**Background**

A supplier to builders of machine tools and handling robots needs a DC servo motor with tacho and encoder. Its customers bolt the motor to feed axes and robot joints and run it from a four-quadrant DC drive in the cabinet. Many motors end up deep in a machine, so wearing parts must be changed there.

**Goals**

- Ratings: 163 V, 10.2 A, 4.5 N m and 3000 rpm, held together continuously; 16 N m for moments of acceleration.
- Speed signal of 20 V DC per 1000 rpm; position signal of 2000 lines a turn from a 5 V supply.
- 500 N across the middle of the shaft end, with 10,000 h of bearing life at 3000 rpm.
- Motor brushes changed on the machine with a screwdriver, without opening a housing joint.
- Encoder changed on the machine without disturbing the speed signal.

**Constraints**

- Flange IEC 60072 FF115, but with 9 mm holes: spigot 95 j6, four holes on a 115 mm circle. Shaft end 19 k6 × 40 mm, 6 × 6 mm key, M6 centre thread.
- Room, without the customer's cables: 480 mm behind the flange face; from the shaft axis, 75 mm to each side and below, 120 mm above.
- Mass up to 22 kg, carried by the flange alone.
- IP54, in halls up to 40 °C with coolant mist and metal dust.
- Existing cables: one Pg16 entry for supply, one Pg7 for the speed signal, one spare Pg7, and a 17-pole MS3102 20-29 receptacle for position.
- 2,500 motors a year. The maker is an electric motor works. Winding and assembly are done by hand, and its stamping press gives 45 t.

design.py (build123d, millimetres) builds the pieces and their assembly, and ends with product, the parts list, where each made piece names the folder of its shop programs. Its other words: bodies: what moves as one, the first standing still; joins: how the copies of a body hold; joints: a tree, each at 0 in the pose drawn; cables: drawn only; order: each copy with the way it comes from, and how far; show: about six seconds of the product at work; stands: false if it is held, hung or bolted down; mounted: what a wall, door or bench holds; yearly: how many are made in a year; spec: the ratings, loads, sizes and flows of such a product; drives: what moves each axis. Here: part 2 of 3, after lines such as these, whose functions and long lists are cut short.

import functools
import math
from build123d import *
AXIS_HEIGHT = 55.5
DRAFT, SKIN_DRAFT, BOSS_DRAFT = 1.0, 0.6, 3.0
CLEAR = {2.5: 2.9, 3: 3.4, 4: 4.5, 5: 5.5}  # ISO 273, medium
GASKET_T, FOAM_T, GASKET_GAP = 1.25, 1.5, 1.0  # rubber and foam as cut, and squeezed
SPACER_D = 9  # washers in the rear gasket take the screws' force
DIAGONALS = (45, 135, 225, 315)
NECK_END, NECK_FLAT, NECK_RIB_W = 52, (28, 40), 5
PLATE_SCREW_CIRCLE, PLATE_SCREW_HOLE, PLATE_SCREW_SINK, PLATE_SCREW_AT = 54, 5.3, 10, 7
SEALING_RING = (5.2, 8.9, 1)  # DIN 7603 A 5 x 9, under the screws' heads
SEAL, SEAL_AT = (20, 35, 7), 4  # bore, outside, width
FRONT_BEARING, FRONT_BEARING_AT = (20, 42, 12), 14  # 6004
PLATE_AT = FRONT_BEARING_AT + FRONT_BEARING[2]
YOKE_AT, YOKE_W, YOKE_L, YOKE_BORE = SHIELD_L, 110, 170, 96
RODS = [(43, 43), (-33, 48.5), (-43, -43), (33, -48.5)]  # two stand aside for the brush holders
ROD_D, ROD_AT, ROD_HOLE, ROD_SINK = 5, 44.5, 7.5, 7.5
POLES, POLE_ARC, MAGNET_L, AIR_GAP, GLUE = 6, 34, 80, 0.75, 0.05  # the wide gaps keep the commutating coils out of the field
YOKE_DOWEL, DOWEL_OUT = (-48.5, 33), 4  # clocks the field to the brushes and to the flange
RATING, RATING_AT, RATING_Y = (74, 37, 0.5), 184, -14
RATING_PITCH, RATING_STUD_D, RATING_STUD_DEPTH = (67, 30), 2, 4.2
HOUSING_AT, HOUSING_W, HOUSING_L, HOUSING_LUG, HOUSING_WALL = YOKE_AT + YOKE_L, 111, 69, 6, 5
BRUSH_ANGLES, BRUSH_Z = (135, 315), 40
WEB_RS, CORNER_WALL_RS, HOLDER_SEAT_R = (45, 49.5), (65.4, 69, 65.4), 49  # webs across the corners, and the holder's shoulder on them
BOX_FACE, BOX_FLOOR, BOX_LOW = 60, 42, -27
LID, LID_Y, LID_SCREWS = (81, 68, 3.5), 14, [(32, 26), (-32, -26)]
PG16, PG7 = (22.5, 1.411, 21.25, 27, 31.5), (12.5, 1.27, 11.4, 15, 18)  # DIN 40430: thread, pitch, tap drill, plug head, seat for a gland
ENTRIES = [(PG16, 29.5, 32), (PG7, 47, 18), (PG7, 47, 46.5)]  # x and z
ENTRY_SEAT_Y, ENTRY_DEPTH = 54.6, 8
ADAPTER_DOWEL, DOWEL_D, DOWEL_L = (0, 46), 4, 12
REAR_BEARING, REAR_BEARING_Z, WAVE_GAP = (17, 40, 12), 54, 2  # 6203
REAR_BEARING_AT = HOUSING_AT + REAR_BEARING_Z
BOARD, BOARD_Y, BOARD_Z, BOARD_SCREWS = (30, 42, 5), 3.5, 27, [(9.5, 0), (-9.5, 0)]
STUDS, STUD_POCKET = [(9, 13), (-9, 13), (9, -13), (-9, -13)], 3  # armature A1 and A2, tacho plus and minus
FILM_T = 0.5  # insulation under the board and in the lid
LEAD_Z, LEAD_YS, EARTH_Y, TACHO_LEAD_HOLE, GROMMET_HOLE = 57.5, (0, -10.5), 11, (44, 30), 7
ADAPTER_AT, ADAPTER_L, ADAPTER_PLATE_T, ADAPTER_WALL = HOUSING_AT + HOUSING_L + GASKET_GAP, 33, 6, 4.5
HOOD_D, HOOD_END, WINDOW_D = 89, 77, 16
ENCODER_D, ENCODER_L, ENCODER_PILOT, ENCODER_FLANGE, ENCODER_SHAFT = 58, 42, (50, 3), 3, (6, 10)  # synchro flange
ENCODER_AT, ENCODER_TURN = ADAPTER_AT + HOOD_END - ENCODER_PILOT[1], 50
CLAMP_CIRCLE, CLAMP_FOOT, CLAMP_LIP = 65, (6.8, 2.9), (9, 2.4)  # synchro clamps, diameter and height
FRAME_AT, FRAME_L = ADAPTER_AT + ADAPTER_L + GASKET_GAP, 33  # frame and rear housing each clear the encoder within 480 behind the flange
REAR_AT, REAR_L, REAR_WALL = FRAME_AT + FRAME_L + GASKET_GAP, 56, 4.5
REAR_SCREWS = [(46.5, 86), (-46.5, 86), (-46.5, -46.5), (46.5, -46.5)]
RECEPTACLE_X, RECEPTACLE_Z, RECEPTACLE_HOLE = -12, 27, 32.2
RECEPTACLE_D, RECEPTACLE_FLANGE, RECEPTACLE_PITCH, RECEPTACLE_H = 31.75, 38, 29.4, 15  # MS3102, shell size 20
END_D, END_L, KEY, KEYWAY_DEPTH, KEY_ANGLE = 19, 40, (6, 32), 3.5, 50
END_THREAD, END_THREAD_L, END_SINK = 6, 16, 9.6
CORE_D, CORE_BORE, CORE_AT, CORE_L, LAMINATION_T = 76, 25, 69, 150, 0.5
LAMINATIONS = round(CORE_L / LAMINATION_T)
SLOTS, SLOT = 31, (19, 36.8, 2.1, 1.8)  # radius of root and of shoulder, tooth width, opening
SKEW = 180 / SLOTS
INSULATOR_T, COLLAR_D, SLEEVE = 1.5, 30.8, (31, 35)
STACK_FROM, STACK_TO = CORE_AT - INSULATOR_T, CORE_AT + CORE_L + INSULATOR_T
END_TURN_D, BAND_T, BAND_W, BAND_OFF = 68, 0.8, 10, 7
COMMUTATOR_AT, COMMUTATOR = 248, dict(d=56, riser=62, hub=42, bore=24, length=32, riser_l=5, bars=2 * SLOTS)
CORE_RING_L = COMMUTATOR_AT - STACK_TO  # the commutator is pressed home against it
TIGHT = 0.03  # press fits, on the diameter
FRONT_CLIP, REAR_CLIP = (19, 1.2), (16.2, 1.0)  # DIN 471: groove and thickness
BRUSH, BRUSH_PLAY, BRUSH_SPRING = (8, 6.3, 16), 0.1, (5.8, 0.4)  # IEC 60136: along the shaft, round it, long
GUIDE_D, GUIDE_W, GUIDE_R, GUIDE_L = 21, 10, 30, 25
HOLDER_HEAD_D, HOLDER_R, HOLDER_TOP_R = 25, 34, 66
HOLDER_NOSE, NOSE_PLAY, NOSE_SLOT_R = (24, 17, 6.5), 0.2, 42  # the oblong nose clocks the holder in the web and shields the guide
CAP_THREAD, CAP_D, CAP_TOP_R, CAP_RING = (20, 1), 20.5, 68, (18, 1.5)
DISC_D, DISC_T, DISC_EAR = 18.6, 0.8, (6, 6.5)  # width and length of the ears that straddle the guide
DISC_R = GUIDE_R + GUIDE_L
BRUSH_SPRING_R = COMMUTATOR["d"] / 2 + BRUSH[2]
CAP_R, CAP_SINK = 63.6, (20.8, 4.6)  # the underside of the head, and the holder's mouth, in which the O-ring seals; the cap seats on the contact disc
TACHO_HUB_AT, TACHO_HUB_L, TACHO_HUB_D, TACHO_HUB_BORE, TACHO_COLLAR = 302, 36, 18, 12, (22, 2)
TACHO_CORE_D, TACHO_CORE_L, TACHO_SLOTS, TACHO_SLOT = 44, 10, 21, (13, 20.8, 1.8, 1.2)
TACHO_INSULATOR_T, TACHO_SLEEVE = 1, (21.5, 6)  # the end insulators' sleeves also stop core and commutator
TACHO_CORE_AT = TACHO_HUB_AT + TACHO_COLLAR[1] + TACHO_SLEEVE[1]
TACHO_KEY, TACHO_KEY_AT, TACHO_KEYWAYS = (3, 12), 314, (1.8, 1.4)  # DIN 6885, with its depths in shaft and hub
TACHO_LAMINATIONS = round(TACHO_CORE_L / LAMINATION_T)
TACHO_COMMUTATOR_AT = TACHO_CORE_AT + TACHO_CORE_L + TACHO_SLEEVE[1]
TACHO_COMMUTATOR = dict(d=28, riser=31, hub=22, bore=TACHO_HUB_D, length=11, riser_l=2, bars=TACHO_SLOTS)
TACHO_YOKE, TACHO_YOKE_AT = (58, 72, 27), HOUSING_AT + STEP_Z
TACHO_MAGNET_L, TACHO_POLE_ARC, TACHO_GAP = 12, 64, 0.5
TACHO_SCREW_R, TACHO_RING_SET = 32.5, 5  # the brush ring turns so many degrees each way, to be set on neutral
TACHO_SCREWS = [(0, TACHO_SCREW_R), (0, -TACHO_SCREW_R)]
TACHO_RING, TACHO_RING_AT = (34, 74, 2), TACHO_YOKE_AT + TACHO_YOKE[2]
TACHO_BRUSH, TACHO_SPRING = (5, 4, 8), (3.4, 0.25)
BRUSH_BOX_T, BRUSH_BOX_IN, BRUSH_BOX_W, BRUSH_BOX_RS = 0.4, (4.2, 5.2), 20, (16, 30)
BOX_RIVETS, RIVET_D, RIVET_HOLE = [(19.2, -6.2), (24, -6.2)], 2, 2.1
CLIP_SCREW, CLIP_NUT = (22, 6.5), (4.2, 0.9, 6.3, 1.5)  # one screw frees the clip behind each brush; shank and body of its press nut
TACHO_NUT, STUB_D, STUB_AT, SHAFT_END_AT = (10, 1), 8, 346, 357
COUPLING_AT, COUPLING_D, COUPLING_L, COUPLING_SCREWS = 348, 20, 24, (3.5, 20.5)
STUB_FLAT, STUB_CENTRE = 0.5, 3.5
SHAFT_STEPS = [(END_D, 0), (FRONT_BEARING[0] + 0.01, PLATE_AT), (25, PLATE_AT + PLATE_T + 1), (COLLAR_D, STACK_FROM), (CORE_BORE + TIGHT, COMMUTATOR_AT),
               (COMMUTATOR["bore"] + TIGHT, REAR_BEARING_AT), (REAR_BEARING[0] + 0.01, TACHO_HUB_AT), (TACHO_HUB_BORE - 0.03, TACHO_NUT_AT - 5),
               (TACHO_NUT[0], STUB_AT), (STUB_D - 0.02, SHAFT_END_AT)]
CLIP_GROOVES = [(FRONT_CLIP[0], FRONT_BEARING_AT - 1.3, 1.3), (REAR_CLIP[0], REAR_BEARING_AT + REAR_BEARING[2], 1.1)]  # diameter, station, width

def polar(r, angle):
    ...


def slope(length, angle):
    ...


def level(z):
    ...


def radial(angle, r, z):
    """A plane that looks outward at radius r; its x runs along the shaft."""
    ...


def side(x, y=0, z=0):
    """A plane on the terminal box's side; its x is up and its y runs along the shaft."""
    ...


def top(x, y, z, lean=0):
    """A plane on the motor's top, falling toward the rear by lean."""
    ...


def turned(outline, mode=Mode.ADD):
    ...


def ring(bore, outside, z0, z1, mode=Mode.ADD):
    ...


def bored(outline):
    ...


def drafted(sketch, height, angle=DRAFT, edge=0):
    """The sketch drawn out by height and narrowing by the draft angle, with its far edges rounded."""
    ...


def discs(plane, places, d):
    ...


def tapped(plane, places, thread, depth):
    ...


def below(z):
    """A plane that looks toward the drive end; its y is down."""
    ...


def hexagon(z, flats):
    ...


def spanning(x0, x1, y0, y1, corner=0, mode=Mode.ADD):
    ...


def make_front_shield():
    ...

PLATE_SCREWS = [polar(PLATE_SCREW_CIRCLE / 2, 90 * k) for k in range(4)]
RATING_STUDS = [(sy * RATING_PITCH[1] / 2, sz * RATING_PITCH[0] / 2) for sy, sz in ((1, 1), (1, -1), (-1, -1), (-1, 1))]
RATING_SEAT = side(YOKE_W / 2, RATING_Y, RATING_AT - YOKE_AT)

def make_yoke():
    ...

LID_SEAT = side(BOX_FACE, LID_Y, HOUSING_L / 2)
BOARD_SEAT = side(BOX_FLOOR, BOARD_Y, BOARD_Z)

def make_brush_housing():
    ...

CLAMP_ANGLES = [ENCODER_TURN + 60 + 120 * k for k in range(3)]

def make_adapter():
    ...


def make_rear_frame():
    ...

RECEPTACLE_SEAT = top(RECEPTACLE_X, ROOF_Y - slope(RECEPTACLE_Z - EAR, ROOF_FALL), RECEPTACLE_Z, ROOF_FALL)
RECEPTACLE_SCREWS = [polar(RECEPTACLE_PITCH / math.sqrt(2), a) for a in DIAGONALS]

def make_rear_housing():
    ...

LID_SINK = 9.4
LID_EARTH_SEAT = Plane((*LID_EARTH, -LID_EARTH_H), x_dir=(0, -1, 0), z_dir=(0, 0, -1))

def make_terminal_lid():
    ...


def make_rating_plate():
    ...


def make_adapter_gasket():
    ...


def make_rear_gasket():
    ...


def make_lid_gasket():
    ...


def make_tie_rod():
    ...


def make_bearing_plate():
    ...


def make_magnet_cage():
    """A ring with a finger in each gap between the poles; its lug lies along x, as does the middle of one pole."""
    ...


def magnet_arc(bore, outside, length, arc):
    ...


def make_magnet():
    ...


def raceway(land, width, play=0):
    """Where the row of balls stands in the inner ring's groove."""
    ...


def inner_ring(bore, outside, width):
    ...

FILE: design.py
def outer_ring(bore, outside, width):
    """With balls, cage and both seals, which lie a little under the rings' faces."""
    land, rim = bore + 0.32 * (outside - bore) + 0.1, outside - 0.28 * (outside - bore)
    with BuildPart() as race:
        turned([(land, 0.3), (rim, 0.3), (rim, 0), (outside - 1.2, 0), (outside, 0.6), (outside, width - 0.6), (outside - 1.2, width),
                (rim, width), (rim, width - 0.3), (land, width - 0.3), *raceway(land, width)[::-1]])
    return race.part


def make_front_inner_ring():
    return inner_ring(*FRONT_BEARING)


def make_front_outer_ring():
    return outer_ring(*FRONT_BEARING)


def make_rear_inner_ring():
    return inner_ring(*REAR_BEARING)


def make_rear_outer_ring():
    return outer_ring(*REAR_BEARING)


def make_shaft_seal():
    bore, outside, width = SEAL
    with BuildPart() as seal:
        turned([(bore + 1, 0), (outside - 1, 0), (outside + 0.04, 0.6), (outside + 0.04, width), (outside - 3, width), (outside - 3, 2), (bore + 5, 2),
                (bore + 5, width - 0.5), (bore + 1.5, width - 0.5), (bore - 0.04, width - 1.5), (bore - 0.04, width - 2), (bore + 1.5, 2)])
    return seal.part


def circlip(groove, thickness):
    with BuildPart() as clip:
        with BuildSketch():
            with Locations((-0.5, 0)):
                Circle(groove / 2 + 2)
            with Locations((groove / 2 + 1.7, 2.6), (groove / 2 + 1.7, -2.6)):
                Circle(2.1)
                Circle(0.9, mode=Mode.SUBTRACT)
            Circle(groove / 2, mode=Mode.SUBTRACT)
            spanning(0, groove, -0.8, 0.8, mode=Mode.SUBTRACT)
        extrude(amount=thickness)
    return clip.part


def make_front_circlip():
    return circlip(*FRONT_CLIP)


def make_rear_circlip():
    return circlip(*REAR_CLIP)


def make_wave_washer():
    """Three waves, drawn a tenth into the bearing and into the seat's floor."""
    thickness, width, r, steps = 0.4, 3, REAR_BEARING[1] / 2 - 2.2, 24
    rise = WAVE_GAP + 0.2 - thickness
    with BuildPart() as washer:
        for half in (0, 1):
            for k in range(half * steps // 2, (half + 1) * steps // 2 + 1):
                z = thickness / 2 - 0.1 + rise * (1 - math.cos(6 * math.pi * k / steps)) / 2
                with BuildSketch(Plane.XZ.rotated((0, 0, 360 * k / steps))), Locations((r, z)):
                    Rectangle(width, thickness)
            loft(ruled=True)
    return washer.part


# ---------------------------------------------------------------- armature

def shaft_outline():
    """From the drive end, with a lead-in chamfer on every step."""
    outline = [(END_D - 2, -END_L), (END_D, 1 - END_L)]
    for (d, z), (after, _) in zip(SHAFT_STEPS, SHAFT_STEPS[1:]):
        lead = min(0.5, round(abs(after - d) / 2, 3))
        step = [(d, z), (after - 2 * lead, z), (after, z + lead)] if after > d else [(d, z - lead), (d - 2 * lead, z), (after, z)]
        outline += step if abs(after - d) > 1.1 else step[::2]
    d, z = SHAFT_STEPS[-1]
    return outline + [(d, z - 0.5), (d - 1, z)]


KEY_AT = -END_L / 2
KEYWAYS = [(KEY_AT, END_D / 2 - KEYWAY_DEPTH, KEY[0] - TIGHT, KEY[1]),  # station, height of the floor, width P9, length
           (TACHO_KEY_AT, TACHO_HUB_BORE / 2 - TACHO_KEYWAYS[0], TACHO_KEY[0] - TIGHT, TACHO_KEY[1])]
STUB_FLAT_AT = COUPLING_AT + 1  # the flat runs out at the end, so the coupling's screw slides on over it like a key


def make_shaft():
    with BuildPart() as shaft:
        turned([(0, -END_L), *shaft_outline(), (0, SHAFT_END_AT)])
        for d, z, width in CLIP_GROOVES:
            ring(d, d + 4, z, z + width, Mode.SUBTRACT)
        tapped(below(-END_L), [(0, 0)], END_THREAD, END_THREAD_L)
        bored([(END_SINK, -END_L), (END_THREAD - 1, slope((END_SINK - END_THREAD + 1) / 2, 60) - END_L)])
        turned([(0, SHAFT_END_AT), (STUB_CENTRE, SHAFT_END_AT), (0, SHAFT_END_AT - slope(STUB_CENTRE / 2, 60))], Mode.SUBTRACT)
        for at, floor, width, length in KEYWAYS:
            with BuildSketch(side(floor, 0, at)):
                SlotOverall(length, width, rotation=90)
            extrude(amount=width, mode=Mode.SUBTRACT)
        with BuildSketch(side(STUB_D / 2)):
            spanning(-STUB_D, STUB_D, STUB_FLAT_AT, SHAFT_END_AT)
        extrude(amount=-STUB_FLAT, mode=Mode.SUBTRACT)
    return shaft.part


def parallel_key(width, length):
    with BuildPart() as key:
        with BuildSketch():
            SlotOverall(length, width, rotation=90)
        extrude(amount=width)
        chamfer(key.edges().filter_by(Plane.XY), 0.05 * width)
    return key.part


def make_key():
    return parallel_key(*KEY)


def make_tacho_key():
    return parallel_key(*TACHO_KEY)


def slot_outline(count, slot, reach=0, inset=0):
    """One half-closed slot between parallel teeth, along x; with reach, its opening runs out to that radius."""
    root, shoulder, tooth, opening = slot
    half = lambda r: r * math.tan(math.pi / count) - tooth / 2 - inset
    flank = [(root + inset, half(root + inset)), (shoulder - 1, half(shoulder - 1)), (shoulder - inset, opening / 2)] + [(reach, opening / 2)] * bool(reach)
    return [(x, -y) for x, y in flank] + flank[::-1]


def slotted_disc(outside, bore, count, slot, thickness):
    with BuildPart() as disc:
        with BuildSketch():
            Circle(outside / 2)
            Circle(bore / 2, mode=Mode.SUBTRACT)
            with PolarLocations(0, count):
                Polygon(*slot_outline(count, slot, outside / 2 + 1), align=None, mode=Mode.SUBTRACT)
        extrude(amount=thickness)
    return disc.part


def make_lamination():
    return slotted_disc(CORE_D, CORE_BORE, SLOTS, SLOT, LAMINATION_T)


def make_end_insulator():
    return slotted_disc(CORE_D - 0.5, CORE_BORE + 0.3, SLOTS, SLOT, INSULATOR_T)


CORE_RING_OUTSIDE = [(COLLAR_D - 1, 0), (COLLAR_D, 0.5), (COLLAR_D, CORE_RING_L)]
CORE_RING_BORE = [(CORE_BORE + 1, 0), (CORE_BORE, 0.5), (CORE_BORE, CORE_RING_L)]
SLEEVE_L = CORE_RING_L - 0.5


def make_core_ring():
    with BuildPart() as core_ring:
        turned(CORE_RING_OUTSIDE + CORE_RING_BORE[::-1])
    return core_ring.part


def make_winding_sleeve():
    """Carries the end turns and insulates them from the shaft's collar or the core ring."""
    with BuildPart() as sleeve:
        ring(*SLEEVE, 0, SLEEVE_L)
    return sleeve.part


def skew(station):
    return SKEW * (station - CORE_AT - CORE_L / 2) / CORE_L


def along_slot(outline, overhang):
    """An outline drawn along the skewed slot, and past both ends of the stack."""
    start, length = STACK_FROM - overhang, STACK_TO - STACK_FROM + 2 * overhang
    with BuildSketch(level(start - CORE_AT).rotated((0, 0, skew(start)))) as section:
        Polygon(*outline, align=None)
    return Solid.extrude_linear_with_rotation(section.sketch.face(), (0, 0, start - CORE_AT), (0, 0, length), skew(start + length) - skew(start))


LINER_T, SLOT_PLAY, END_TURN_OFF = 0.2, 0.06, 2


def make_winding():
    """The 62 wave-wound coils of six turns as one body: the conductors in the slots, both end turns and the leads to the risers."""
    flank = slot_outline(SLOTS, SLOT, inset=LINER_T + SLOT_PLAY)
    conductors = along_slot(flank[:2] + flank[-2:], END_TURN_OFF + 1)
    front, rear, riser = -INSULATOR_T - END_TURN_OFF, CORE_L + INSULATOR_T + END_TURN_OFF, COMMUTATOR_AT - CORE_AT
    head = [(SLEEVE[1], 0), (71, 0), (71, 2), (END_TURN_D, BAND_OFF - 1), (END_TURN_D, BAND_OFF + BAND_W + 1)]
    with BuildPart() as winding:
        turned([(d, front - z) for d, z in head + [(65, 21), (58, 23), (46, 23), (38, 20), (SLEEVE[1], 15)]])
        turned([(d, rear + z) for d, z in head] + [(COMMUTATOR["riser"], riser), (COMMUTATOR["d"], riser), (39, rear + 19), (SLEEVE[1], rear + 15)])
        with PolarLocations(0, SLOTS):
            add(conductors)
    return winding.part


def make_slot_liner():
    outer, inner = (slot_outline(SLOTS, SLOT, inset=inset) for inset in (SLOT_PLAY, SLOT_PLAY + LINER_T))
    with BuildPart() as liner:
        add(along_slot([outer[0], outer[1], inner[1], inner[0], inner[-1], inner[-2], outer[-2], outer[-1]], END_TURN_OFF))
    return liner.part


def make_slot_wedge():
    with BuildPart() as wedge:
        add(along_slot(slot_outline(SLOTS, SLOT, inset=SLOT_PLAY)[1:-1], END_TURN_OFF))
    return wedge.part


def make_band():
    with BuildPart() as band:
        ring(END_TURN_D, END_TURN_D + 2 * BAND_T, 0, BAND_W)
    return band.part


def commutator_bars(d, riser, hub, length, riser_l, bars, **_):
    with BuildPart() as copper:
        turned([(hub, 0), (riser, 0), (riser, riser_l), (d, riser_l), (d, length - 1), (hub, length - 1)])
        with BuildSketch():
            with PolarLocations(d / 2 - 0.75 + 5, bars):  # mica undercut 0.75
                Rectangle(10, 0.6)
        extrude(amount=length, mode=Mode.SUBTRACT)
    return copper.part


def commutator_hub(hub, bore, length, **_):
    with BuildPart() as resin:
        turned([(bore + 1.2, 0), (hub, 0), (hub, length), (bore, length), (bore, 0.6)])
    return resin.part


def make_commutator():
    return commutator_bars(**COMMUTATOR)


def make_commutator_hub():
    return commutator_hub(**COMMUTATOR)


# ---------------------------------------------------------------- brush gear

GUIDE_POCKET, BRUSH_PLACES = (BRUSH[0] + BRUSH_PLAY, BRUSH[1] + BRUSH_PLAY), [(4.45, 0), (-4.45, 0)]
GUIDE_GROOVES, GUIDE_GROOVE = (1, 9), (20, 2)  # the lead is soldered into the first on the bench, the second keys the moulding


def guide_section(z, d=GUIDE_D):
    with BuildSketch(level(z)) as section:
        Circle(d / 2)
        Rectangle(2 * d, GUIDE_W, mode=Mode.INTERSECT)
    return section.sketch


def guide_blank(grooves):
    with BuildPart() as guide:
        extrude(guide_section(0), GUIDE_L)
        for z in grooves:
            ring(GUIDE_GROOVE[0], GUIDE_D + 1, z, z + GUIDE_GROOVE[1], Mode.SUBTRACT)
    return guide.part


def make_brush_guide():
    with BuildPart() as guide:
        add(guide_blank(GUIDE_GROOVES))
        with BuildSketch(), Locations(*BRUSH_PLACES):
            Rectangle(*GUIDE_POCKET)
        extrude(amount=GUIDE_L, mode=Mode.SUBTRACT)
    return guide.part


HOLDER_L, HOLDER_SHOULDER, HOLDER_FLOOR = HOLDER_TOP_R - HOLDER_R, HOLDER_SEAT_R - HOLDER_R, DISC_R - HOLDER_R
HOLDER_SEAT_D, CAP_MINOR = HOLDER_HEAD_D - 2 * GLUE, CAP_THREAD[0] - CAP_THREAD[1]
HOLDER_THREAD = (HOLDER_FLOOR + 1.6, HOLDER_L - CAP_SINK[1])
HOLDER_MOUTH = [(CAP_SINK[0] + 1, HOLDER_L), (CAP_SINK[0] + 0.07, HOLDER_L - 1), (CAP_SINK[0], HOLDER_THREAD[1])]
EAR_OUT = GUIDE_W / 2 + 2 * DISC_T


def holder_body(head):
    """The holder, solid where the guide lies; head is its section from the shoulder round to the floor."""
    with BuildPart() as holder:
        turned([(0, HOLDER_SHOULDER), *head, (0, HOLDER_FLOOR)])
        with BuildSketch(level(HOLDER_SHOULDER)) as nose:
            RectangleRounded(*HOLDER_NOSE)
        add(drafted(nose.sketch, -HOLDER_SHOULDER, SKIN_DRAFT, 0.5))
        with BuildSketch(level(HOLDER_FLOOR)) as ear_slots:
            RectangleRounded(DISC_EAR[0] + 0.7, 2 * EAR_OUT + 0.7, 0.3)
        add(drafted(ear_slots.sketch, -DISC_EAR[1] - 0.5), mode=Mode.SUBTRACT)
    return holder.part


def make_brush_holder():
    with BuildPart() as holder:
        add(holder_body([(HOLDER_SEAT_D, HOLDER_SHOULDER), (HOLDER_SEAT_D, HOLDER_L), *HOLDER_MOUTH, (CAP_THREAD[0], HOLDER_THREAD[1]),
                         (CAP_THREAD[0], HOLDER_THREAD[0]), (CAP_MINOR, HOLDER_THREAD[0]), (CAP_MINOR, HOLDER_FLOOR)]))
        add(Pos(0, 0, GUIDE_R - HOLDER_R) * guide_blank(GUIDE_GROOVES), mode=Mode.SUBTRACT)
    return holder.part


CAP_L, CAP_HEAD = CAP_R - DISC_R - DISC_T, CAP_TOP_R - CAP_R
CAP_NECK_D, CAP_RELIEF, CAP_HOLLOW = 18.4, 2, 12  # the thread's relief is the O-ring's groove
CAP_SHANK = [(CAP_NECK_D, -CAP_L), (CAP_NECK_D, 1 - CAP_L), (CAP_THREAD[0], 1.8 - CAP_L), (CAP_THREAD[0], -CAP_RELIEF)]


def brush_cap(shank):
    with BuildPart() as cap:
        turned([(0, -0.5), (CAP_HOLLOW, -0.5), (CAP_HOLLOW + 0.6, -CAP_L), *shank, (CAP_D, 0), (CAP_D - 0.2, CAP_HEAD - 0.6), (CAP_D - 1.4, CAP_HEAD), (0, CAP_HEAD)])
        with BuildSketch(level(CAP_HEAD)) as slot:
            RectangleRounded(12, 2, 0.5)
        add(drafted(slot.sketch, -2, BOSS_DRAFT), mode=Mode.SUBTRACT)
    return cap.part


def make_brush_cap():
    return brush_cap(CAP_SHANK + [(CAP_NECK_D, -CAP_RELIEF), (CAP_NECK_D, 0)])


PIGTAIL_HOLE, DISC_W = 1.6, GUIDE_W - 1


def contact_disc_flat(ear_end):
    with BuildSketch() as flat:
        Circle(DISC_D / 2)
        Rectangle(2 * DISC_D, DISC_W, mode=Mode.INTERSECT)
        Rectangle(DISC_EAR[0], 2 * ear_end)
        fillet([v for v in flat.vertices() if abs(abs(v.Y) - DISC_W / 2) < 0.01], 0.4)
        with Locations(*BRUSH_PLACES):
            Circle(PIGTAIL_HOLE / 2, mode=Mode.SUBTRACT)
    return flat.sketch


def make_contact_disc():
    """Its ears slide in the holder's slots before the cap's thread takes hold, so it cannot turn with the cap."""
    with BuildPart() as disc:
        extrude(contact_disc_flat(GUIDE_W / 2), DISC_T)
        with BuildSketch(Plane.YZ) as ears:
            spanning(-EAR_OUT, EAR_OUT, -2 * DISC_EAR[1], DISC_T, 2 * DISC_T)
            spanning(DISC_T - EAR_OUT, EAR_OUT - DISC_T, -3 * DISC_EAR[1], 0, DISC_T, Mode.SUBTRACT)
            spanning(-DISC_D, DISC_D, -DISC_EAR[1], -3 * DISC_EAR[1], mode=Mode.SUBTRACT)
            Rectangle(GUIDE_W, 4 * DISC_T, mode=Mode.SUBTRACT)
        extrude(ears.sketch, DISC_EAR[0] / 2, both=True)
    return disc.part


def bedded_brush(along, across, length, commutator_d):
    with BuildPart() as brush:
        with BuildSketch(level(-1)) as section:
            Rectangle(along, across)
            chamfer(section.vertices(), 0.4)
        extrude(amount=length + 1)
        with Locations((0, 0, -commutator_d / 2)):
            Cylinder(commutator_d / 2, 2 * along, rotation=(0, 90, 0), mode=Mode.SUBTRACT)
    return brush.part


def make_brush():
    return bedded_brush(*BRUSH, COMMUTATOR["d"])


def coil(outer, wire, length):
    with BuildPart() as spring:
        ring(outer - 2 * wire, outer, 0, length)
    return spring.part


def make_brush_spring():
    return coil(*BRUSH_SPRING, DISC_R - BRUSH_SPRING_R)


# ---------------------------------------------------------------- terminal box

BOARD_FOOT, BARRIER_H = 2.5, 8.5


def make_terminal_board():
    with BuildPart() as board:
        with BuildSketch() as outline:
            RectangleRounded(BOARD[0], BOARD[1], 3)
        add(drafted(outline.sketch, BOARD[2], 2 * DRAFT))
        with BuildSketch(level(BOARD[2])) as barrier:
            RectangleRounded(2.5, BOARD[1] - 3, 1)
        add(drafted(barrier.sketch, BARRIER_H, 2 * DRAFT))
        with BuildSketch() as pockets:
            with Locations(*STUDS):
                RegularPolygon(3.7, 6, major_radius=False)
        add(drafted(pockets.sketch, STUD_POCKET), mode=Mode.SUBTRACT)
        add(drafted(discs(level(BOARD[2]), BOARD_SCREWS, 7.5), BOARD_FOOT - BOARD[2], 2 * DRAFT), mode=Mode.SUBTRACT)
        extrude(discs(Plane.XY, STUDS, 4.3), BOARD[2], mode=Mode.SUBTRACT)
        extrude(discs(Plane.XY, BOARD_SCREWS, CLEAR[3]), BOARD[2], mode=Mode.SUBTRACT)
    return board.part


def make_board_backing():
    """Closes the studs' pockets toward the housing, and is notched for the boss of a lid screw."""
    with BuildPart() as backing:
        with BuildSketch() as outline:
            spanning(-20, 20, -22, 24)
            spanning(-BOARD[0] / 2, -BOARD[0], -11.5, -BOARD[1], mode=Mode.SUBTRACT)
            fillet(outline.vertices(), 2)
            add(discs(Plane.XY, BOARD_SCREWS, CLEAR[3]), mode=Mode.SUBTRACT)
        extrude(amount=FILM_T)
    return backing.part


def make_lid_liner():
    """Lies over the four studs, inside the gasket."""
    with BuildPart() as liner:
        with BuildSketch() as outline:
            spanning(-35, 12, -28.5, 20)
            spanning(-25.5, -LID[0], -19.5, -LID[1], mode=Mode.SUBTRACT)
            fillet(outline.vertices(), 3)
        extrude(amount=FILM_T)
    return liner.part


LUG_T, LUG_REACH, LUG_BARREL = 0.8, 10, 3.4


def make_lug():
    with BuildPart() as lug:
        with BuildSketch():
            Circle(4)
            spanning(0, LUG_REACH - 3, -1.2, 1.2)
            Circle(4.3 / 2, mode=Mode.SUBTRACT)
        extrude(amount=LUG_T)
        with BuildSketch(Plane.YZ.offset(LUG_REACH)), Locations((0, LUG_BARREL / 2 + 0.1)):
            Circle(LUG_BARREL / 2)
        extrude(amount=-4)
    return lug.part


GROMMET_GRIP, LEAD_D, TACHO_LEAD_D = 5.6, 2.4, 1.2  # a grommet closes on one armature lead or on both tacho leads


def make_grommet():
    with BuildPart() as grommet:
        turned([(LEAD_D, 1.2), (9, 1.2), (9, 0), (GROMMET_HOLE, 0), (GROMMET_HOLE, -GROMMET_GRIP), (9, -GROMMET_GRIP), (7, -GROMMET_GRIP - 1.5), (LEAD_D, -GROMMET_GRIP - 1.5)])
    return grommet.part


def blind_plug(thread, head, height, slot):
    lip = [(head - 0.5, 0), (head - 0.5, 0.3 * height), (head - 2, 0.3 * height), (head - 2, 0.45 * height), (head, 0.45 * height)]
    with BuildPart() as plug:
        turned([(0, -2), (thread - 5, -2), (thread - 5, -5), (thread - 1, -5), (thread, -4.5), (thread, 0), *lip, (head, height), (0, height)])
        fillet(plug.edges().group_by(Axis.Z)[-1], 1.2)
        with BuildSketch(level(height)):
            Rectangle(slot, 1.8)
        extrude(amount=-2, mode=Mode.SUBTRACT)
    return plug.part


def make_large_plug():
    return blind_plug(PG16[0], PG16[3], 5.2, 14)


def make_small_plug():
    return blind_plug(PG7[0], PG7[3], 3.2, 9)


# ---------------------------------------------------------------- tacho and encoder

TACHO_HUB_OUTSIDE = [(TACHO_HUB_D - 0.6, TACHO_HUB_L), (TACHO_HUB_D + TIGHT, TACHO_HUB_L - 0.6), (TACHO_HUB_D + TIGHT, TACHO_COLLAR[1]),
                     (TACHO_COLLAR[0], TACHO_COLLAR[1]), (TACHO_COLLAR[0], 0)]
TACHO_HUB_INSIDE = [(TACHO_HUB_BORE + 0.6, 0), (TACHO_HUB_BORE, 0.3), (TACHO_HUB_BORE, TACHO_HUB_L)]
HUB_KEYWAY = (TACHO_KEY[0] + 0.03, TACHO_HUB_BORE / 2 + TACHO_KEYWAYS[1])  # width, and height over the axis
TACHO_YOKE_BORE = [(TACHO_YOKE[0] + 1.2, 0), (TACHO_YOKE[0], 0.6), (TACHO_YOKE[0], TACHO_YOKE[2])]


def make_tacho_hub():
    with BuildPart() as hub:
        turned(TACHO_HUB_OUTSIDE + TACHO_HUB_INSIDE)
        with BuildSketch():
            spanning(0, HUB_KEYWAY[1], -HUB_KEYWAY[0] / 2, HUB_KEYWAY[0] / 2)
        extrude(amount=TACHO_HUB_L, mode=Mode.SUBTRACT)
    return hub.part


def make_tacho_lamination():
    return slotted_disc(TACHO_CORE_D, TACHO_HUB_D, TACHO_SLOTS, TACHO_SLOT, LAMINATION_T)


def make_tacho_insulator():
    """A star that covers the end of the core, with a sleeve over the hub."""
    bore, (outside, length) = TACHO_HUB_D + 0.2, TACHO_SLEEVE
    with BuildPart() as insulator:
        add(slotted_disc(TACHO_CORE_D - 0.5, outside - 1, TACHO_SLOTS, TACHO_SLOT, TACHO_INSULATOR_T))
        turned([(bore + 0.2, 0), (outside + 0.2, 0), (outside, length), (bore, length)])
    return insulator.part


TACHO_LINER_T, TACHO_SLOT_PLAY = 0.1, 0.03


def make_tacho_liner():
    """Its ends fold over each other under the slot's opening."""
    outer, inner = (slot_outline(TACHO_SLOTS, TACHO_SLOT, inset=inset) for inset in (TACHO_SLOT_PLAY, TACHO_SLOT_PLAY + TACHO_LINER_T))
    with BuildPart() as liner:
        with BuildSketch(level(-TACHO_INSULATOR_T)):
            Polygon(*outer, align=None)
            Polygon(*inner[:2], *inner[-2:], align=None, mode=Mode.SUBTRACT)
        extrude(amount=TACHO_CORE_L + 2 * TACHO_INSULATOR_T)
    return liner.part


def make_tacho_winding():
    flank = slot_outline(TACHO_SLOTS, TACHO_SLOT, inset=TACHO_SLOT_PLAY + TACHO_LINER_T)
    front, rear, riser = -TACHO_INSULATOR_T, TACHO_CORE_L + TACHO_INSULATOR_T, TACHO_COMMUTATOR_AT - TACHO_CORE_AT
    with BuildPart() as winding:
        with BuildSketch(level(front)):
            with PolarLocations(0, TACHO_SLOTS):
                Polygon(*flank[:2], *flank[-2:], align=None)
        extrude(amount=rear - front)
        turned([(23, front), (41, front), (41, front - 3), (37, front - 5), (28, front - 5), (23, front - 3)])
        turned([(23, rear), (41, rear), (41, rear + 3), (TACHO_COMMUTATOR["riser"], riser), (TACHO_COMMUTATOR["d"], riser), (23, rear + 3)])
    return winding.part


def make_tacho_commutator():
    return commutator_bars(**TACHO_COMMUTATOR)


def make_tacho_commutator_hub():
    return commutator_hub(**TACHO_COMMUTATOR)


def make_tacho_yoke():
    with BuildPart() as yoke:
        turned([*TACHO_YOKE_BORE, TACHO_YOKE[1:], (TACHO_YOKE[1], 0.5), (TACHO_YOKE[1] - 1, 0)])
        extrude(discs(Plane.XY, TACHO_SCREWS, CLEAR[3]), TACHO_YOKE[2], mode=Mode.SUBTRACT)
    return yoke.part


def make_tacho_magnet():
    return magnet_arc(TACHO_CORE_D + 2 * TACHO_GAP, TACHO_YOKE[0], TACHO_MAGNET_L, TACHO_POLE_ARC)


def make_tacho_brush_ring():
    with BuildPart() as brush_ring:
        with BuildSketch():
            Circle(TACHO_RING[1] / 2)
            Circle(TACHO_RING[0] / 2, mode=Mode.SUBTRACT)
            for middle in (90, 270):
                SlotArc(CenterArc((0, 0), TACHO_SCREW_R, middle - TACHO_RING_SET, 2 * TACHO_RING_SET), CLEAR[3], mode=Mode.SUBTRACT)
            with PolarLocations(0, 4, DIAGONALS[0]):
                with Locations(*BOX_RIVETS):
                    Circle(RIVET_HOLE / 2, mode=Mode.SUBTRACT)
                with Locations(CLIP_SCREW):
                    Circle(CLIP_NUT[0] / 2, mode=Mode.SUBTRACT)
        extrude(amount=TACHO_RING[2])
    return brush_ring.part


TACHO_SPRING_RS = (TACHO_COMMUTATOR["d"] / 2 + TACHO_BRUSH[2], BRUSH_BOX_RS[1] + 1)
CLIP_FOOT, CLIP_LEAF = (18.5, 3.2, 9.8), (-2.5, 1.2, 5.2)  # the foot's inner end and its two edges; the leaf's tip and its lower and upper edge


def corners_at(sketch, *points):
    return [v for v in sketch.vertices() if any(math.dist((abs(v.X), v.Y), p) < 0.01 for p in points)]


def make_tacho_brush_box():
    """A hat section along x, open at both ends; every bend has one thickness of radius."""
    t, half, roof = BRUSH_BOX_T, BRUSH_BOX_IN[0] / 2, BRUSH_BOX_IN[1]
    with BuildPart() as box:
        with BuildSketch(Plane.YZ.offset(BRUSH_BOX_RS[0])) as hat:
            spanning(-BRUSH_BOX_W / 2, BRUSH_BOX_W / 2, 0, t)
            spanning(-half - t, half + t, 0, roof + t)
            spanning(-half, half, 0, roof, mode=Mode.SUBTRACT)
            fillet(corners_at(hat, (half, roof), (half + t, t)), t)
            fillet(corners_at(hat, (half + t, roof + t), (half, 0)), 2 * t)
        extrude(amount=BRUSH_BOX_RS[1] - BRUSH_BOX_RS[0], dir=(1, 0, 0))
        extrude(discs(Plane.XY, BOX_RIVETS, RIVET_HOLE), t, mode=Mode.SUBTRACT)
        extrude(discs(Plane.XY, [CLIP_SCREW], CLEAR[2.5]), t, mode=Mode.SUBTRACT)
    return box.part


def make_tacho_clip():
    """Screwed on a foot of the box; its leaf closes the box behind the spring and carries the brush's pigtail."""
    t, back = BRUSH_BOX_T, TACHO_SPRING_RS[1]
    (start, near, far), (tip, low, high) = CLIP_FOOT, CLIP_LEAF
    with BuildPart() as clip:
        with BuildSketch(Plane.XZ.offset(-near)) as angle:
            spanning(start, back + t, 0, t)
            spanning(back, back + t, 0, high)
            fillet(corners_at(angle, (back, t)), t)
            fillet(corners_at(angle, (back + t, 0)), 2 * t)
        extrude(amount=far - near, dir=(0, 1, 0))
        with BuildSketch(side(back)):
            spanning(tip, near, low, high)
        extrude(amount=t)
        extrude(discs(Plane.XY, [CLIP_SCREW], CLEAR[2.5]), t, mode=Mode.SUBTRACT)
    return clip.part


def make_tacho_brush():
    return bedded_brush(*TACHO_BRUSH, TACHO_COMMUTATOR["d"])


def make_tacho_spring():
    return coil(*TACHO_SPRING, TACHO_SPRING_RS[1] - TACHO_SPRING_RS[0])


SOCKET, SOCKET_Z, SOCKET_H = (12, 1), 24, 12  # IEC 61076-2-101 M12, A-coded
PLUG_GRIP, PLUG_ELBOW, PLUG_TAIL, ENCODER_LEAD_D = 6, 12, 26, 6
SOCKET_FACE = side(ENCODER_D / 2 + SOCKET_H, 0, SOCKET_Z)


def make_encoder():
    pilot, flange = ENCODER_PILOT[0] - 0.02, ENCODER_PILOT[1]
    groove = flange + ENCODER_FLANGE
    with BuildPart() as encoder:
        turned([(ENCODER_SHAFT[0] + 0.1, 0), (pilot - 0.6, 0), (pilot, 0.3), (pilot, flange), (ENCODER_D, flange), (ENCODER_D, groove), (pilot, groove),
                (pilot, groove + 3), (ENCODER_D, groove + 3), (ENCODER_D, ENCODER_L - 1), (ENCODER_D - 2, ENCODER_L), (0, ENCODER_L), (0, 20), (ENCODER_SHAFT[0] + 0.1, 20)])
        extrude(discs(SOCKET_FACE, [(0, 0)], SOCKET[0]), -SOCKET_H)
        extrude(discs(SOCKET_FACE.offset(3 - SOCKET_H), [(0, 0)], 15), -5)
        with BuildSketch(SOCKET_FACE):
            Circle(4.2)
            spanning(-0.7, 0.7, 3.2, 5, mode=Mode.SUBTRACT)  # polarising key
        extrude(amount=-PLUG_GRIP, mode=Mode.SUBTRACT)
    return encoder.part

def make_encoder_plug():
    """An angled plug with its ring nut; its lead leaves along -y."""
    with BuildPart() as plug:
        turned([(SOCKET[0], -PLUG_GRIP), (14.5, -PLUG_GRIP), (14.5, 4), (11, 4), (11, PLUG_ELBOW + 4), (8, PLUG_ELBOW + 5.5), (0, PLUG_ELBOW + 5.5), (0, 0), (SOCKET[0], 0)])
        with BuildSketch():
            Circle(4.1)
            spanning(-0.8, 0.8, 3.1, 5, mode=Mode.SUBTRACT)
        extrude(amount=0.5 - PLUG_GRIP)
        extrude(discs(Plane.XZ, [(0, PLUG_ELBOW)], 10), PLUG_TAIL, taper=2)
    return plug.part


def make_synchro_clamp():
    """Its lip bears on the encoder's flange; turned half round, a flat lets the flange pass."""
    (foot, foot_h), (lip, lip_h) = CLAMP_FOOT, CLAMP_LIP
    with BuildPart() as clamp:
        turned([(3.2, -foot_h), (foot, -foot_h), (foot, 0), (lip, 0), (lip, lip_h), (3.2, lip_h)])
        with BuildSketch():
            spanning(foot / 2, lip, -lip, lip)
        extrude(amount=lip_h, mode=Mode.SUBTRACT)
    return clamp.part


def make_encoder_shaft():
    d, length = ENCODER_SHAFT
    with BuildPart() as shaft:
        turned([(0, -length), (d - 0.6, -length), (d - 0.02, 0.3 - length), (d - 0.02, 19.9), (0, 19.9)])
        with BuildSketch(side(d / 2, 0, -length / 2 - 1)):
            Rectangle(d, length)
        extrude(amount=-STUB_FLAT, mode=Mode.SUBTRACT)
    return shaft.part


def make_coupling():
    hub, folds = 7, 4
    step = (COUPLING_L - 2 * hub) / (2 * folds)
    bellows = [(COUPLING_D - 1 if k % 2 else COUPLING_D - 5, hub + k * step) for k in range(2 * folds + 1)]
    with BuildPart() as coupling:
        turned([(STUB_D, 0.5), (STUB_D + 1, 0), (COUPLING_D, 0), (COUPLING_D, hub), *bellows, (COUPLING_D, COUPLING_L - hub), (COUPLING_D, COUPLING_L),
                (ENCODER_SHAFT[0] + 1, COUPLING_L), (ENCODER_SHAFT[0], COUPLING_L - 0.5), (ENCODER_SHAFT[0], COUPLING_L - hub),
                *[(d - 1.5, z) for d, z in bellows[::-1]], (STUB_D, hub)])
        extrude(discs(side(0), [(0, z) for z in COUPLING_SCREWS], 4), COUPLING_D, mode=Mode.SUBTRACT)
    return coupling.part


RECEPTACLE_T, RECEPTACLE_BORE, RECEPTACLE_BACK, RECEPTACLE_GASKET = 3, 28, 12, 0.6
RECEPTACLE_BACK_D, RECEPTACLE_SCREW_HOLE, NUT_PLATE_T, BOOT_END = RECEPTACLE_D - 1, 3.05, 2.5, 28


def receptacle_flange(bore, hole):
    with BuildSketch() as flange:
        RectangleRounded(RECEPTACLE_FLANGE, RECEPTACLE_FLANGE, 4)
        Circle(bore / 2, mode=Mode.SUBTRACT)
        with Locations(*RECEPTACLE_SCREWS):
            Circle(hole / 2, mode=Mode.SUBTRACT)
    return flange.sketch


def make_receptacle():
    """Mounted from inside; the coupling thread 1 1/4-18 is drawn as rings."""
    rim, pitch = RECEPTACLE_GASKET + REAR_WALL + RECEPTACLE_H, 25.4 / 18
    thread = [(RECEPTACLE_D - (k % 2 == 0), rim - 2 - k * pitch / 2) for k in range(16)]
    with BuildPart() as shell:
        extrude(receptacle_flange(RECEPTACLE_BORE, RECEPTACLE_SCREW_HOLE), -RECEPTACLE_T)
        turned([(RECEPTACLE_BORE, -RECEPTACLE_BACK), (RECEPTACLE_BORE, rim), (RECEPTACLE_D - 2, rim), *thread, (RECEPTACLE_D, 0), (RECEPTACLE_BACK_D, 0),
                (RECEPTACLE_BACK_D, -RECEPTACLE_BACK)])
        with BuildSketch(level(4)):
            spanning(-1, 1, RECEPTACLE_BORE / 2 - 1.3, RECEPTACLE_BORE / 2 + 0.3)  # polarising key
        extrude(amount=rim - 6)
    return shell.part


def make_receptacle_insert():
    with BuildPart() as insert:
        ring(0, RECEPTACLE_BORE, -RECEPTACLE_BACK, 3)
        pins = [(0, 0)] + [polar(5, 72 * k) for k in range(5)] + [polar(10, 360 * k / 11) for k in range(11)]
        extrude(discs(level(-RECEPTACLE_BACK - 3), pins, 1.6), RECEPTACLE_BACK + 16)
    return insert.part


def make_nut_plate():
    with BuildPart() as plate:
        extrude(receptacle_flange(RECEPTACLE_BACK_D + 0.5, 3), NUT_PLATE_T)
    return plate.part


def make_receptacle_boot():
    """Shrunk over shell and lead; it takes the pull off the solder cups and keeps the nut plate on."""
    bore, mouth, cone = RECEPTACLE_BACK_D + GLUE, -RECEPTACLE_T - NUT_PLATE_T - 0.5, -RECEPTACLE_BACK - 3
    with BuildPart() as boot:
        turned([(bore, mouth), (bore + 2.5, mouth), (bore + 2.5, cone - 1), (ENCODER_LEAD_D + 3, 3 - BOOT_END), (ENCODER_LEAD_D + 3, -BOOT_END),
                (ENCODER_LEAD_D, -BOOT_END), (ENCODER_LEAD_D, 4 - BOOT_END), (bore, cone)])
    return boot.part


def make_receptacle_gasket():
    with BuildPart() as gasket:
        extrude(receptacle_flange(RECEPTACLE_HOLE, CLEAR[3]), RECEPTACLE_GASKET + 0.15)
    return gasket.part


# ---------------------------------------------------------------- standard fasteners

def shank(d, length):
    return [(0, -length), (0.76 * d, -length), (d, 0.12 * d - length)]


def cap_screw(d, length):
    head, key = {3: (5.5, 2.5), 4: (7, 3), 5: (8.5, 4)}[d]
    with BuildPart() as screw:
        turned([*shank(d, length), (d, 0), (head, 0), (head, 0.9 * d), (head - 0.16 * d, d), (0, d)])
        extrude(hexagon(d, key), -0.55 * d, mode=Mode.SUBTRACT)
    return screw.part


def pan_screw(d, length):
    head, height = {2.5: (5, 2.1), 3: (5.6, 2.4), 4: (8, 3.1)}[d]
    with BuildPart() as screw:
        turned([*shank(d, length), (d, 0), (head, 0), (head, 0.45 * height), (0.86 * head, 0.8 * height), (0.6 * head, height), (0, height)])
        with BuildSketch(level(height)):
            Rectangle(d, 0.2 * d)
            Rectangle(0.2 * d, d)
        extrude(amount=-0.6 * height, mode=Mode.SUBTRACT)
    return screw.part


def cheese_screw(d, length):
    head, height, slot = {3: (5.5, 2, 0.8), 5: (8.5, 3.3, 1.2)}[d]
    with BuildPart() as screw:
        turned([*shank(d, length), (d, 0), (head, 0), (head - 0.2, height - 0.3), (head - 0.8, height), (0, height)])
        with BuildSketch(level(height)):
            Rectangle(head, slot)
        extrude(amount=-0.45 * height, mode=Mode.SUBTRACT)
    return screw.part


def hex_blank(flats, height):
    with BuildPart() as blank:
        extrude(hexagon(0, flats), height)
        edge = 0.06 * flats
        turned([(0, 0), (flats - 0.1, 0), (1.16 * flats, edge), (1.16 * flats, height - edge), (flats - 0.1, height), (0, height)], Mode.INTERSECT)
    return blank.part


def nut(d, flats, height):
    with BuildPart() as part:
        add(hex_blank(flats, height))
        ring(0, d, 0, height, Mode.SUBTRACT)
    return part.part


def washer(bore, outside, thickness):
    with BuildPart() as part:
        ring(bore, outside, 0, thickness)
    return part.part


PLATE_SCREW_L, RECEPTACLE_SCREW_L, STUD_NUT_H = 25, 12, 2.2
LOCK_WASHER = {4: (4.3, 8, 0.5), 5: (5.3, 10, 0.6), 10: (10.5, 16, 1)}  # bore, outside, thickness; drawn flat and without teeth
PLAIN_WASHER, SPRING_WASHER = {3: (3.2, 7, 0.5), 4: (4.3, 9, 0.8)}, (4.3, 9, 0.5)


def make_plate_screw():
    return cheese_screw(5, PLATE_SCREW_L)


def make_receptacle_screw():
    return cheese_screw(3, RECEPTACLE_SCREW_L)


def make_adapter_screw():
    return cap_screw(5, 45)


def make_rear_screw():
    return cap_screw(5, 50)


def make_encoder_screw():
    return cap_screw(3, 12)


def make_tacho_screw():
    return cap_screw(3, 35)


def make_tacho_washer():
    return washer(*PLAIN_WASHER[3])


def make_clip_screw():
    return pan_screw(2.5, 5)


def make_clip_nut():
    shank_d, shank_l, body_d, body_l = CLIP_NUT
    with BuildPart() as press_nut:
        turned([(2.5, -shank_l), (shank_d, -shank_l), (shank_d, 0), (body_d, 0), (body_d, body_l), (2.5, body_l)])
    return press_nut.part


def make_board_screw():
    return pan_screw(3, 8)


def make_earth_screw():
    return pan_screw(4, 8)


def make_lid_earth_screw():
    return pan_screw(4, 6)


def make_lid_screw():
    with BuildPart() as screw:
        turned([*shank(4, 10), (4, -2.48), (8.96, 0), (0, 0)])
        extrude(hexagon(0, 2.5), -1.76, mode=Mode.SUBTRACT)
    return screw.part


SET_SCREW_L = 5


def make_set_screw():
    with BuildPart() as screw:
        turned([*shank(4, SET_SCREW_L), (4, 0), (0, 0)])
        extrude(hexagon(0, 2), -1.56, mode=Mode.SUBTRACT)
    return screw.part


def make_terminal_stud():
    with BuildPart() as bolt:
        add(hex_blank(7, 2.8))
        turned([*shank(4, 12), (4, 0), (0, 0)])
    return bolt.part


def make_stud_nut():
    return nut(4, 7, STUD_NUT_H)


def make_terminal_nut():
    return nut(4, 7, 3.2)


def make_rod_nut():
    return nut(ROD_D, 8, 4.7)


def make_rod_washer():
    return washer(5.3, 10, 1)


def make_earth_washer():
    return washer(*PLAIN_WASHER[4])


def make_terminal_washer():
    return washer(*PLAIN_WASHER[4])


def make_terminal_spring_washer():
    return washer(*SPRING_WASHER)


def make_sealing_ring():
    return washer(*SEALING_RING)


def make_spacer():
    return washer(5.3, SPACER_D, GASKET_GAP)


def make_earth_lock_washer():
    return washer(*LOCK_WASHER[4])


def make_housing_lock_washer():
    return washer(*LOCK_WASHER[5])


def make_tacho_lock_washer():
    return washer(*LOCK_WASHER[10])


def make_dowel():
    with BuildPart() as dowel:
        ring(0, DOWEL_D, 0, DOWEL_L)
        chamfer(dowel.edges().filter_by(GeomType.CIRCLE), 0.4)
    return dowel.part


def make_cap_o_ring():
    with BuildPart() as o_ring:
        Torus(sum(CAP_RING) / 2, CAP_RING[1] / 2)
    return o_ring.part


def make_tacho_nut():
    return nut(TACHO_NUT[0], 16, 5)


def make_rivet():
    grip = TACHO_RING[2] + BRUSH_BOX_T
    head = [(RIVET_D, 0), (3.5, 0), (3, 0.7), (1.6, 1.15), (0, 1.2)]
    with BuildPart() as rivet:
        turned([(d, -grip - z) for d, z in head[::-1]] + head)
    return rivet.part


def make_drive_stud():
    with BuildPart() as stud:
        turned([*shank(RATING_STUD_D + 0.04, 4), (RATING_STUD_D + 0.04, 0), (3.6, 0), (3.1, 0.7), (1.7, 1.2), (0, 1.3)])
    return stud.part


# ---------------------------------------------------------------- assembly

def station(at, turn=0):
    return Plane((0, at, AXIS_HEIGHT), x_dir=(-1, 0, 0), z_dir=(0, 1, 0)).location * Rot(0, 0, turn)


def on_rotor(at, turn=0):
    return station(at, KEY_ANGLE + turn)


def each(piece, places):
    return [place * piece for place in places]


def spread(base, places, z=0, turn=Location()):
    return [base * Pos(x, y, z) * turn for x, y in places]


FLIP = Rot(180, 0, 0)
SQUEEZE = (GASKET_T - GASKET_GAP) / 2
housing_place = station(HOUSING_AT)
arms = [housing_place * radial(angle, 0, BRUSH_Z).location for angle in BRUSH_ANGLES]
lid_place = housing_place * LID_SEAT.location
board_place = housing_place * BOARD_SEAT.offset(FILM_T).location
box_floor = housing_place * side(BOX_FLOOR, 0, LEAD_Z).location
entry_places = [housing_place * top(x, ENTRY_SEAT_Y, z).location * Rot(0, 0, turn) for (_, x, z), turn in zip(ENTRIES, (90, 15, 5))]
lug_places = [board_place * Pos(*stud, BOARD[2] + STUD_NUT_H) * Rot(0, 0, turn) for stud, turn in zip(STUDS, (120, 106, 50, 130))]
WASHERS_Z = BOARD[2] + STUD_NUT_H + LUG_T
earth_places = [box_floor * Pos(EARTH_Y, 0) * Rot(0, 0, -25), lid_place * Pos(0, 0, GASKET_GAP) * LID_EARTH_SEAT.location]
rating_place = station(YOKE_AT) * RATING_SEAT.location
receptacle_place = station(REAR_AT) * RECEPTACLE_SEAT.location
shell_place = receptacle_place * Pos(0, 0, -REAR_WALL - RECEPTACLE_GASKET)
BOXES_AT = TACHO_RING_AT + TACHO_RING[2]
tacho_arms = [station(BOXES_AT) * radial(angle, 0, BRUSH_BOX_IN[1] / 2).location for angle in DIAGONALS]
box_places = [station(BOXES_AT, angle) for angle in DIAGONALS]
encoder_place = station(ENCODER_AT, ENCODER_TURN)
plug_place = encoder_place * SOCKET_FACE.location
clamp_places = [station(ADAPTER_AT + HOOD_END + ENCODER_FLANGE, angle) * Pos(CLAMP_CIRCLE / 2, 0) for angle in CLAMP_ANGLES]
dowel_places = [housing_place * Pos(*ADAPTER_DOWEL, HOUSING_L - DOWEL_L / 2), station(YOKE_AT - DOWEL_OUT) * Pos(*YOKE_DOWEL),
                station(HOUSING_AT + DOWEL_OUT - DOWEL_L) * Pos(*YOKE_DOWEL)]
key_places = [on_rotor(0) * side(floor, 0, at).location for at, floor, _, _ in KEYWAYS]
lamination_stations = [CORE_AT + k * LAMINATION_T for k in range(LAMINATIONS)]
slot_places = [on_rotor(CORE_AT, 360 * k / SLOTS) for k in range(SLOTS)]
BAND_STATIONS = (STACK_FROM - END_TURN_OFF - BAND_OFF - BAND_W, STACK_TO + END_TURN_OFF + BAND_OFF)
set_screw_places = [on_rotor(COUPLING_AT) * side(d / 2 - STUB_FLAT + SET_SCREW_L, 0, z).location for d, z in zip((STUB_D, ENCODER_SHAFT[0]), COUPLING_SCREWS)]

if __name__ == "__main__":
    assembly = Compound(children=[
        station(0) * make_front_shield(),  # Front shield-1
        station(YOKE_AT) * make_yoke(),  # Yoke-1
        housing_place * make_brush_housing(),  # Brush housing-1
        station(ADAPTER_AT) * make_adapter(),  # Adapter-1
        station(FRAME_AT) * make_rear_frame(),  # Rear frame-1
        station(REAR_AT) * make_rear_housing(),  # Rear housing-1
        lid_place * Pos(0, 0, GASKET_GAP) * make_terminal_lid(),  # Terminal lid-1
        lid_place * Pos(0, 0, (GASKET_GAP - FOAM_T) / 2) * make_lid_gasket(),  # Lid gasket-1
        lid_place * Pos(0, 0, GASKET_GAP - FILM_T) * make_lid_liner(),  # Lid liner-1
        station(ADAPTER_AT - GASKET_GAP - SQUEEZE) * make_adapter_gasket(),  # Adapter gasket-1
        *each(make_rear_gasket(), [station(at - GASKET_GAP - SQUEEZE) for at in (FRAME_AT, REAR_AT)]),  # Rear gasket
        *each(make_spacer(), spread(station(FRAME_AT), REAR_SCREWS, -GASKET_GAP) + spread(station(REAR_AT), REAR_SCREWS, -GASKET_GAP)),  # Spacer washer
        rating_place * make_rating_plate(),  # Rating plate-1
        *each(make_drive_stud(), spread(rating_place, RATING_STUDS, RATING[2])),  # Drive stud
        *each(make_magnet(), [station(YOKE_AT + YOKE_L / 2 - row * MAGNET_L, BRUSH_ANGLES[0] + 360 * k / POLES) for row in (1, 0) for k in range(POLES)]),  # Magnet
        *each(make_magnet_cage(), [station(YOKE_AT + 0.1, BRUSH_ANGLES[0]), station(HOUSING_AT - 0.1, BRUSH_ANGLES[0]) * FLIP]),  # Magnet cage
        *each(make_tie_rod(), spread(station(ROD_AT), RODS)),  # Tie rod
        *each(make_rod_washer(), spread(station(NECK_END), RODS, 0, FLIP)),  # Rod washer
        *each(make_rod_nut(), spread(station(NECK_END), RODS, -1, FLIP)),  # Rod nut
        station(SEAL_AT) * make_shaft_seal(),  # Shaft seal-1
        station(FRONT_BEARING_AT) * make_front_outer_ring(),  # Front outer ring-1
        station(PLATE_AT) * make_bearing_plate(),  # Bearing plate-1
        *each(make_sealing_ring(), spread(station(PLATE_SCREW_AT), PLATE_SCREWS, 0, FLIP)),  # Sealing ring
        *each(make_plate_screw(), spread(station(PLATE_SCREW_AT), PLATE_SCREWS, -SEALING_RING[2], FLIP * Rot(0, 0, 60))),  # Plate screw
        station(REAR_BEARING_AT) * make_rear_outer_ring(),  # Rear outer ring-1
        station(REAR_BEARING_AT + REAR_BEARING[2]) * make_wave_washer(),  # Wave washer-1

        on_rotor(0) * make_shaft(),  # Shaft-1
        key_places[0] * make_key(),  # Key-1
        *each(make_lamination(), [on_rotor(at, skew(at + LAMINATION_T / 2)) for at in lamination_stations]),  # Lamination
        *each(make_end_insulator(), [on_rotor(at, skew(at + INSULATOR_T / 2)) for at in (STACK_FROM, STACK_TO - INSULATOR_T)]),  # End insulator
        on_rotor(STACK_TO) * make_core_ring(),  # Core ring-1
        *each(make_winding_sleeve(), [on_rotor(STACK_FROM - SLEEVE_L), on_rotor(STACK_TO)]),  # Winding sleeve
        on_rotor(CORE_AT) * make_winding(),  # Winding-1
        *each(make_slot_liner(), slot_places),  # Slot liner
        *each(make_slot_wedge(), slot_places),  # Slot wedge
        *each(make_band(), [on_rotor(at) for at in BAND_STATIONS]),  # Band
        on_rotor(COMMUTATOR_AT) * make_commutator(),  # Commutator-1
        on_rotor(COMMUTATOR_AT) * make_commutator_hub(),  # Commutator hub-1
        on_rotor(FRONT_BEARING_AT) * make_front_inner_ring(),  # Front inner ring-1
        on_rotor(REAR_BEARING_AT) * make_rear_inner_ring(),  # Rear inner ring-1
        on_rotor(FRONT_BEARING_AT - FRONT_CLIP[1]) * make_front_circlip(),  # Front circlip-1
        on_rotor(REAR_BEARING_AT + REAR_BEARING[2]) * make_rear_circlip(),  # Rear circlip-1

        *each(make_brush_guide(), [arm * Pos(0, 0, GUIDE_R) for arm in arms]),  # Brush guide
        *each(make_brush_holder(), [arm * Pos(0, 0, HOLDER_R) for arm in arms]),  # Brush holder
        *each(make_brush(), [place for arm in arms for place in spread(arm, BRUSH_PLACES, COMMUTATOR["d"] / 2)]),  # Brush
        *each(make_brush_spring(), [place for arm in arms for place in spread(arm, BRUSH_PLACES, BRUSH_SPRING_R)]),  # Brush spring
        *each(make_contact_disc(), [arm * Pos(0, 0, DISC_R) for arm in arms]),  # Contact disc
        *each(make_cap_o_ring(), [arm * Pos(0, 0, CAP_R - CAP_RELIEF / 2) for arm in arms]),  # Cap O-ring
        *each(make_brush_cap(), [arm * Pos(0, 0, CAP_R) * Rot(0, 0, -20) for arm in arms]),  # Brush cap

        board_place * Pos(0, 0, -FILM_T) * make_board_backing(),  # Board backing-1
        board_place * make_terminal_board(),  # Terminal board-1
        *each(make_board_screw(), spread(board_place, BOARD_SCREWS, BOARD_FOOT)),  # Board screw
        *each(make_terminal_stud(), spread(board_place, STUDS, STUD_POCKET, FLIP)),  # Terminal stud
        *each(make_stud_nut(), spread(board_place, STUDS, BOARD[2])),  # Stud nut
        *each(make_terminal_washer(), spread(board_place, STUDS, WASHERS_Z)),  # Terminal washer
        *each(make_terminal_spring_washer(), spread(board_place, STUDS, WASHERS_Z + PLAIN_WASHER[4][2])),  # Terminal spring washer
        *each(make_terminal_nut(), spread(board_place, STUDS, WASHERS_Z + PLAIN_WASHER[4][2] + SPRING_WASHER[2])),  # Terminal nut
        *each(make_lug(), lug_places + earth_places),  # Lug
        earth_places[0] * Pos(0, 0, LUG_T) * make_earth_washer(),  # Earth washer-1
        *each(make_earth_lock_washer(), [earth_places[0] * Pos(0, 0, 2 * LUG_T), earth_places[1] * Pos(0, 0, LUG_T)]),  # Earth lock washer
        earth_places[0] * Pos(0, 0, 2 * LUG_T + LOCK_WASHER[4][2]) * make_earth_screw(),  # Earth screw-1
        earth_places[1] * Pos(0, 0, LUG_T + LOCK_WASHER[4][2]) * make_lid_earth_screw(),  # Lid earth screw-1
        *each(make_grommet(), spread(box_floor, [(y, 0) for y in LEAD_YS]) + spread(housing_place, [TACHO_LEAD_HOLE], HOUSING_L)),  # Grommet
        *each(make_lid_screw(), spread(lid_place, LID_SCREWS, GASKET_GAP + LID[2] - (LID_SINK - 8.96) / 2)),  # Lid screw
        entry_places[0] * make_large_plug(),  # Large plug-1
        *each(make_small_plug(), entry_places[1:]),  # Small plug

        on_rotor(TACHO_HUB_AT) * make_tacho_hub(),  # Tacho hub-1
        key_places[1] * make_tacho_key(),  # Tacho key-1
        *each(make_tacho_lamination(), [on_rotor(TACHO_CORE_AT + k * LAMINATION_T) for k in range(TACHO_LAMINATIONS)]),  # Tacho lamination
        *each(make_tacho_insulator(), [on_rotor(TACHO_CORE_AT) * FLIP, on_rotor(TACHO_CORE_AT + TACHO_CORE_L)]),  # Tacho insulator
        *each(make_tacho_liner(), [on_rotor(TACHO_CORE_AT, 360 * k / TACHO_SLOTS) for k in range(TACHO_SLOTS)]),  # Tacho liner
        on_rotor(TACHO_CORE_AT) * make_tacho_winding(),  # Tacho winding-1
        on_rotor(TACHO_COMMUTATOR_AT) * make_tacho_commutator(),  # Tacho commutator-1
        on_rotor(TACHO_COMMUTATOR_AT) * make_tacho_commutator_hub(),  # Tacho commutator hub-1
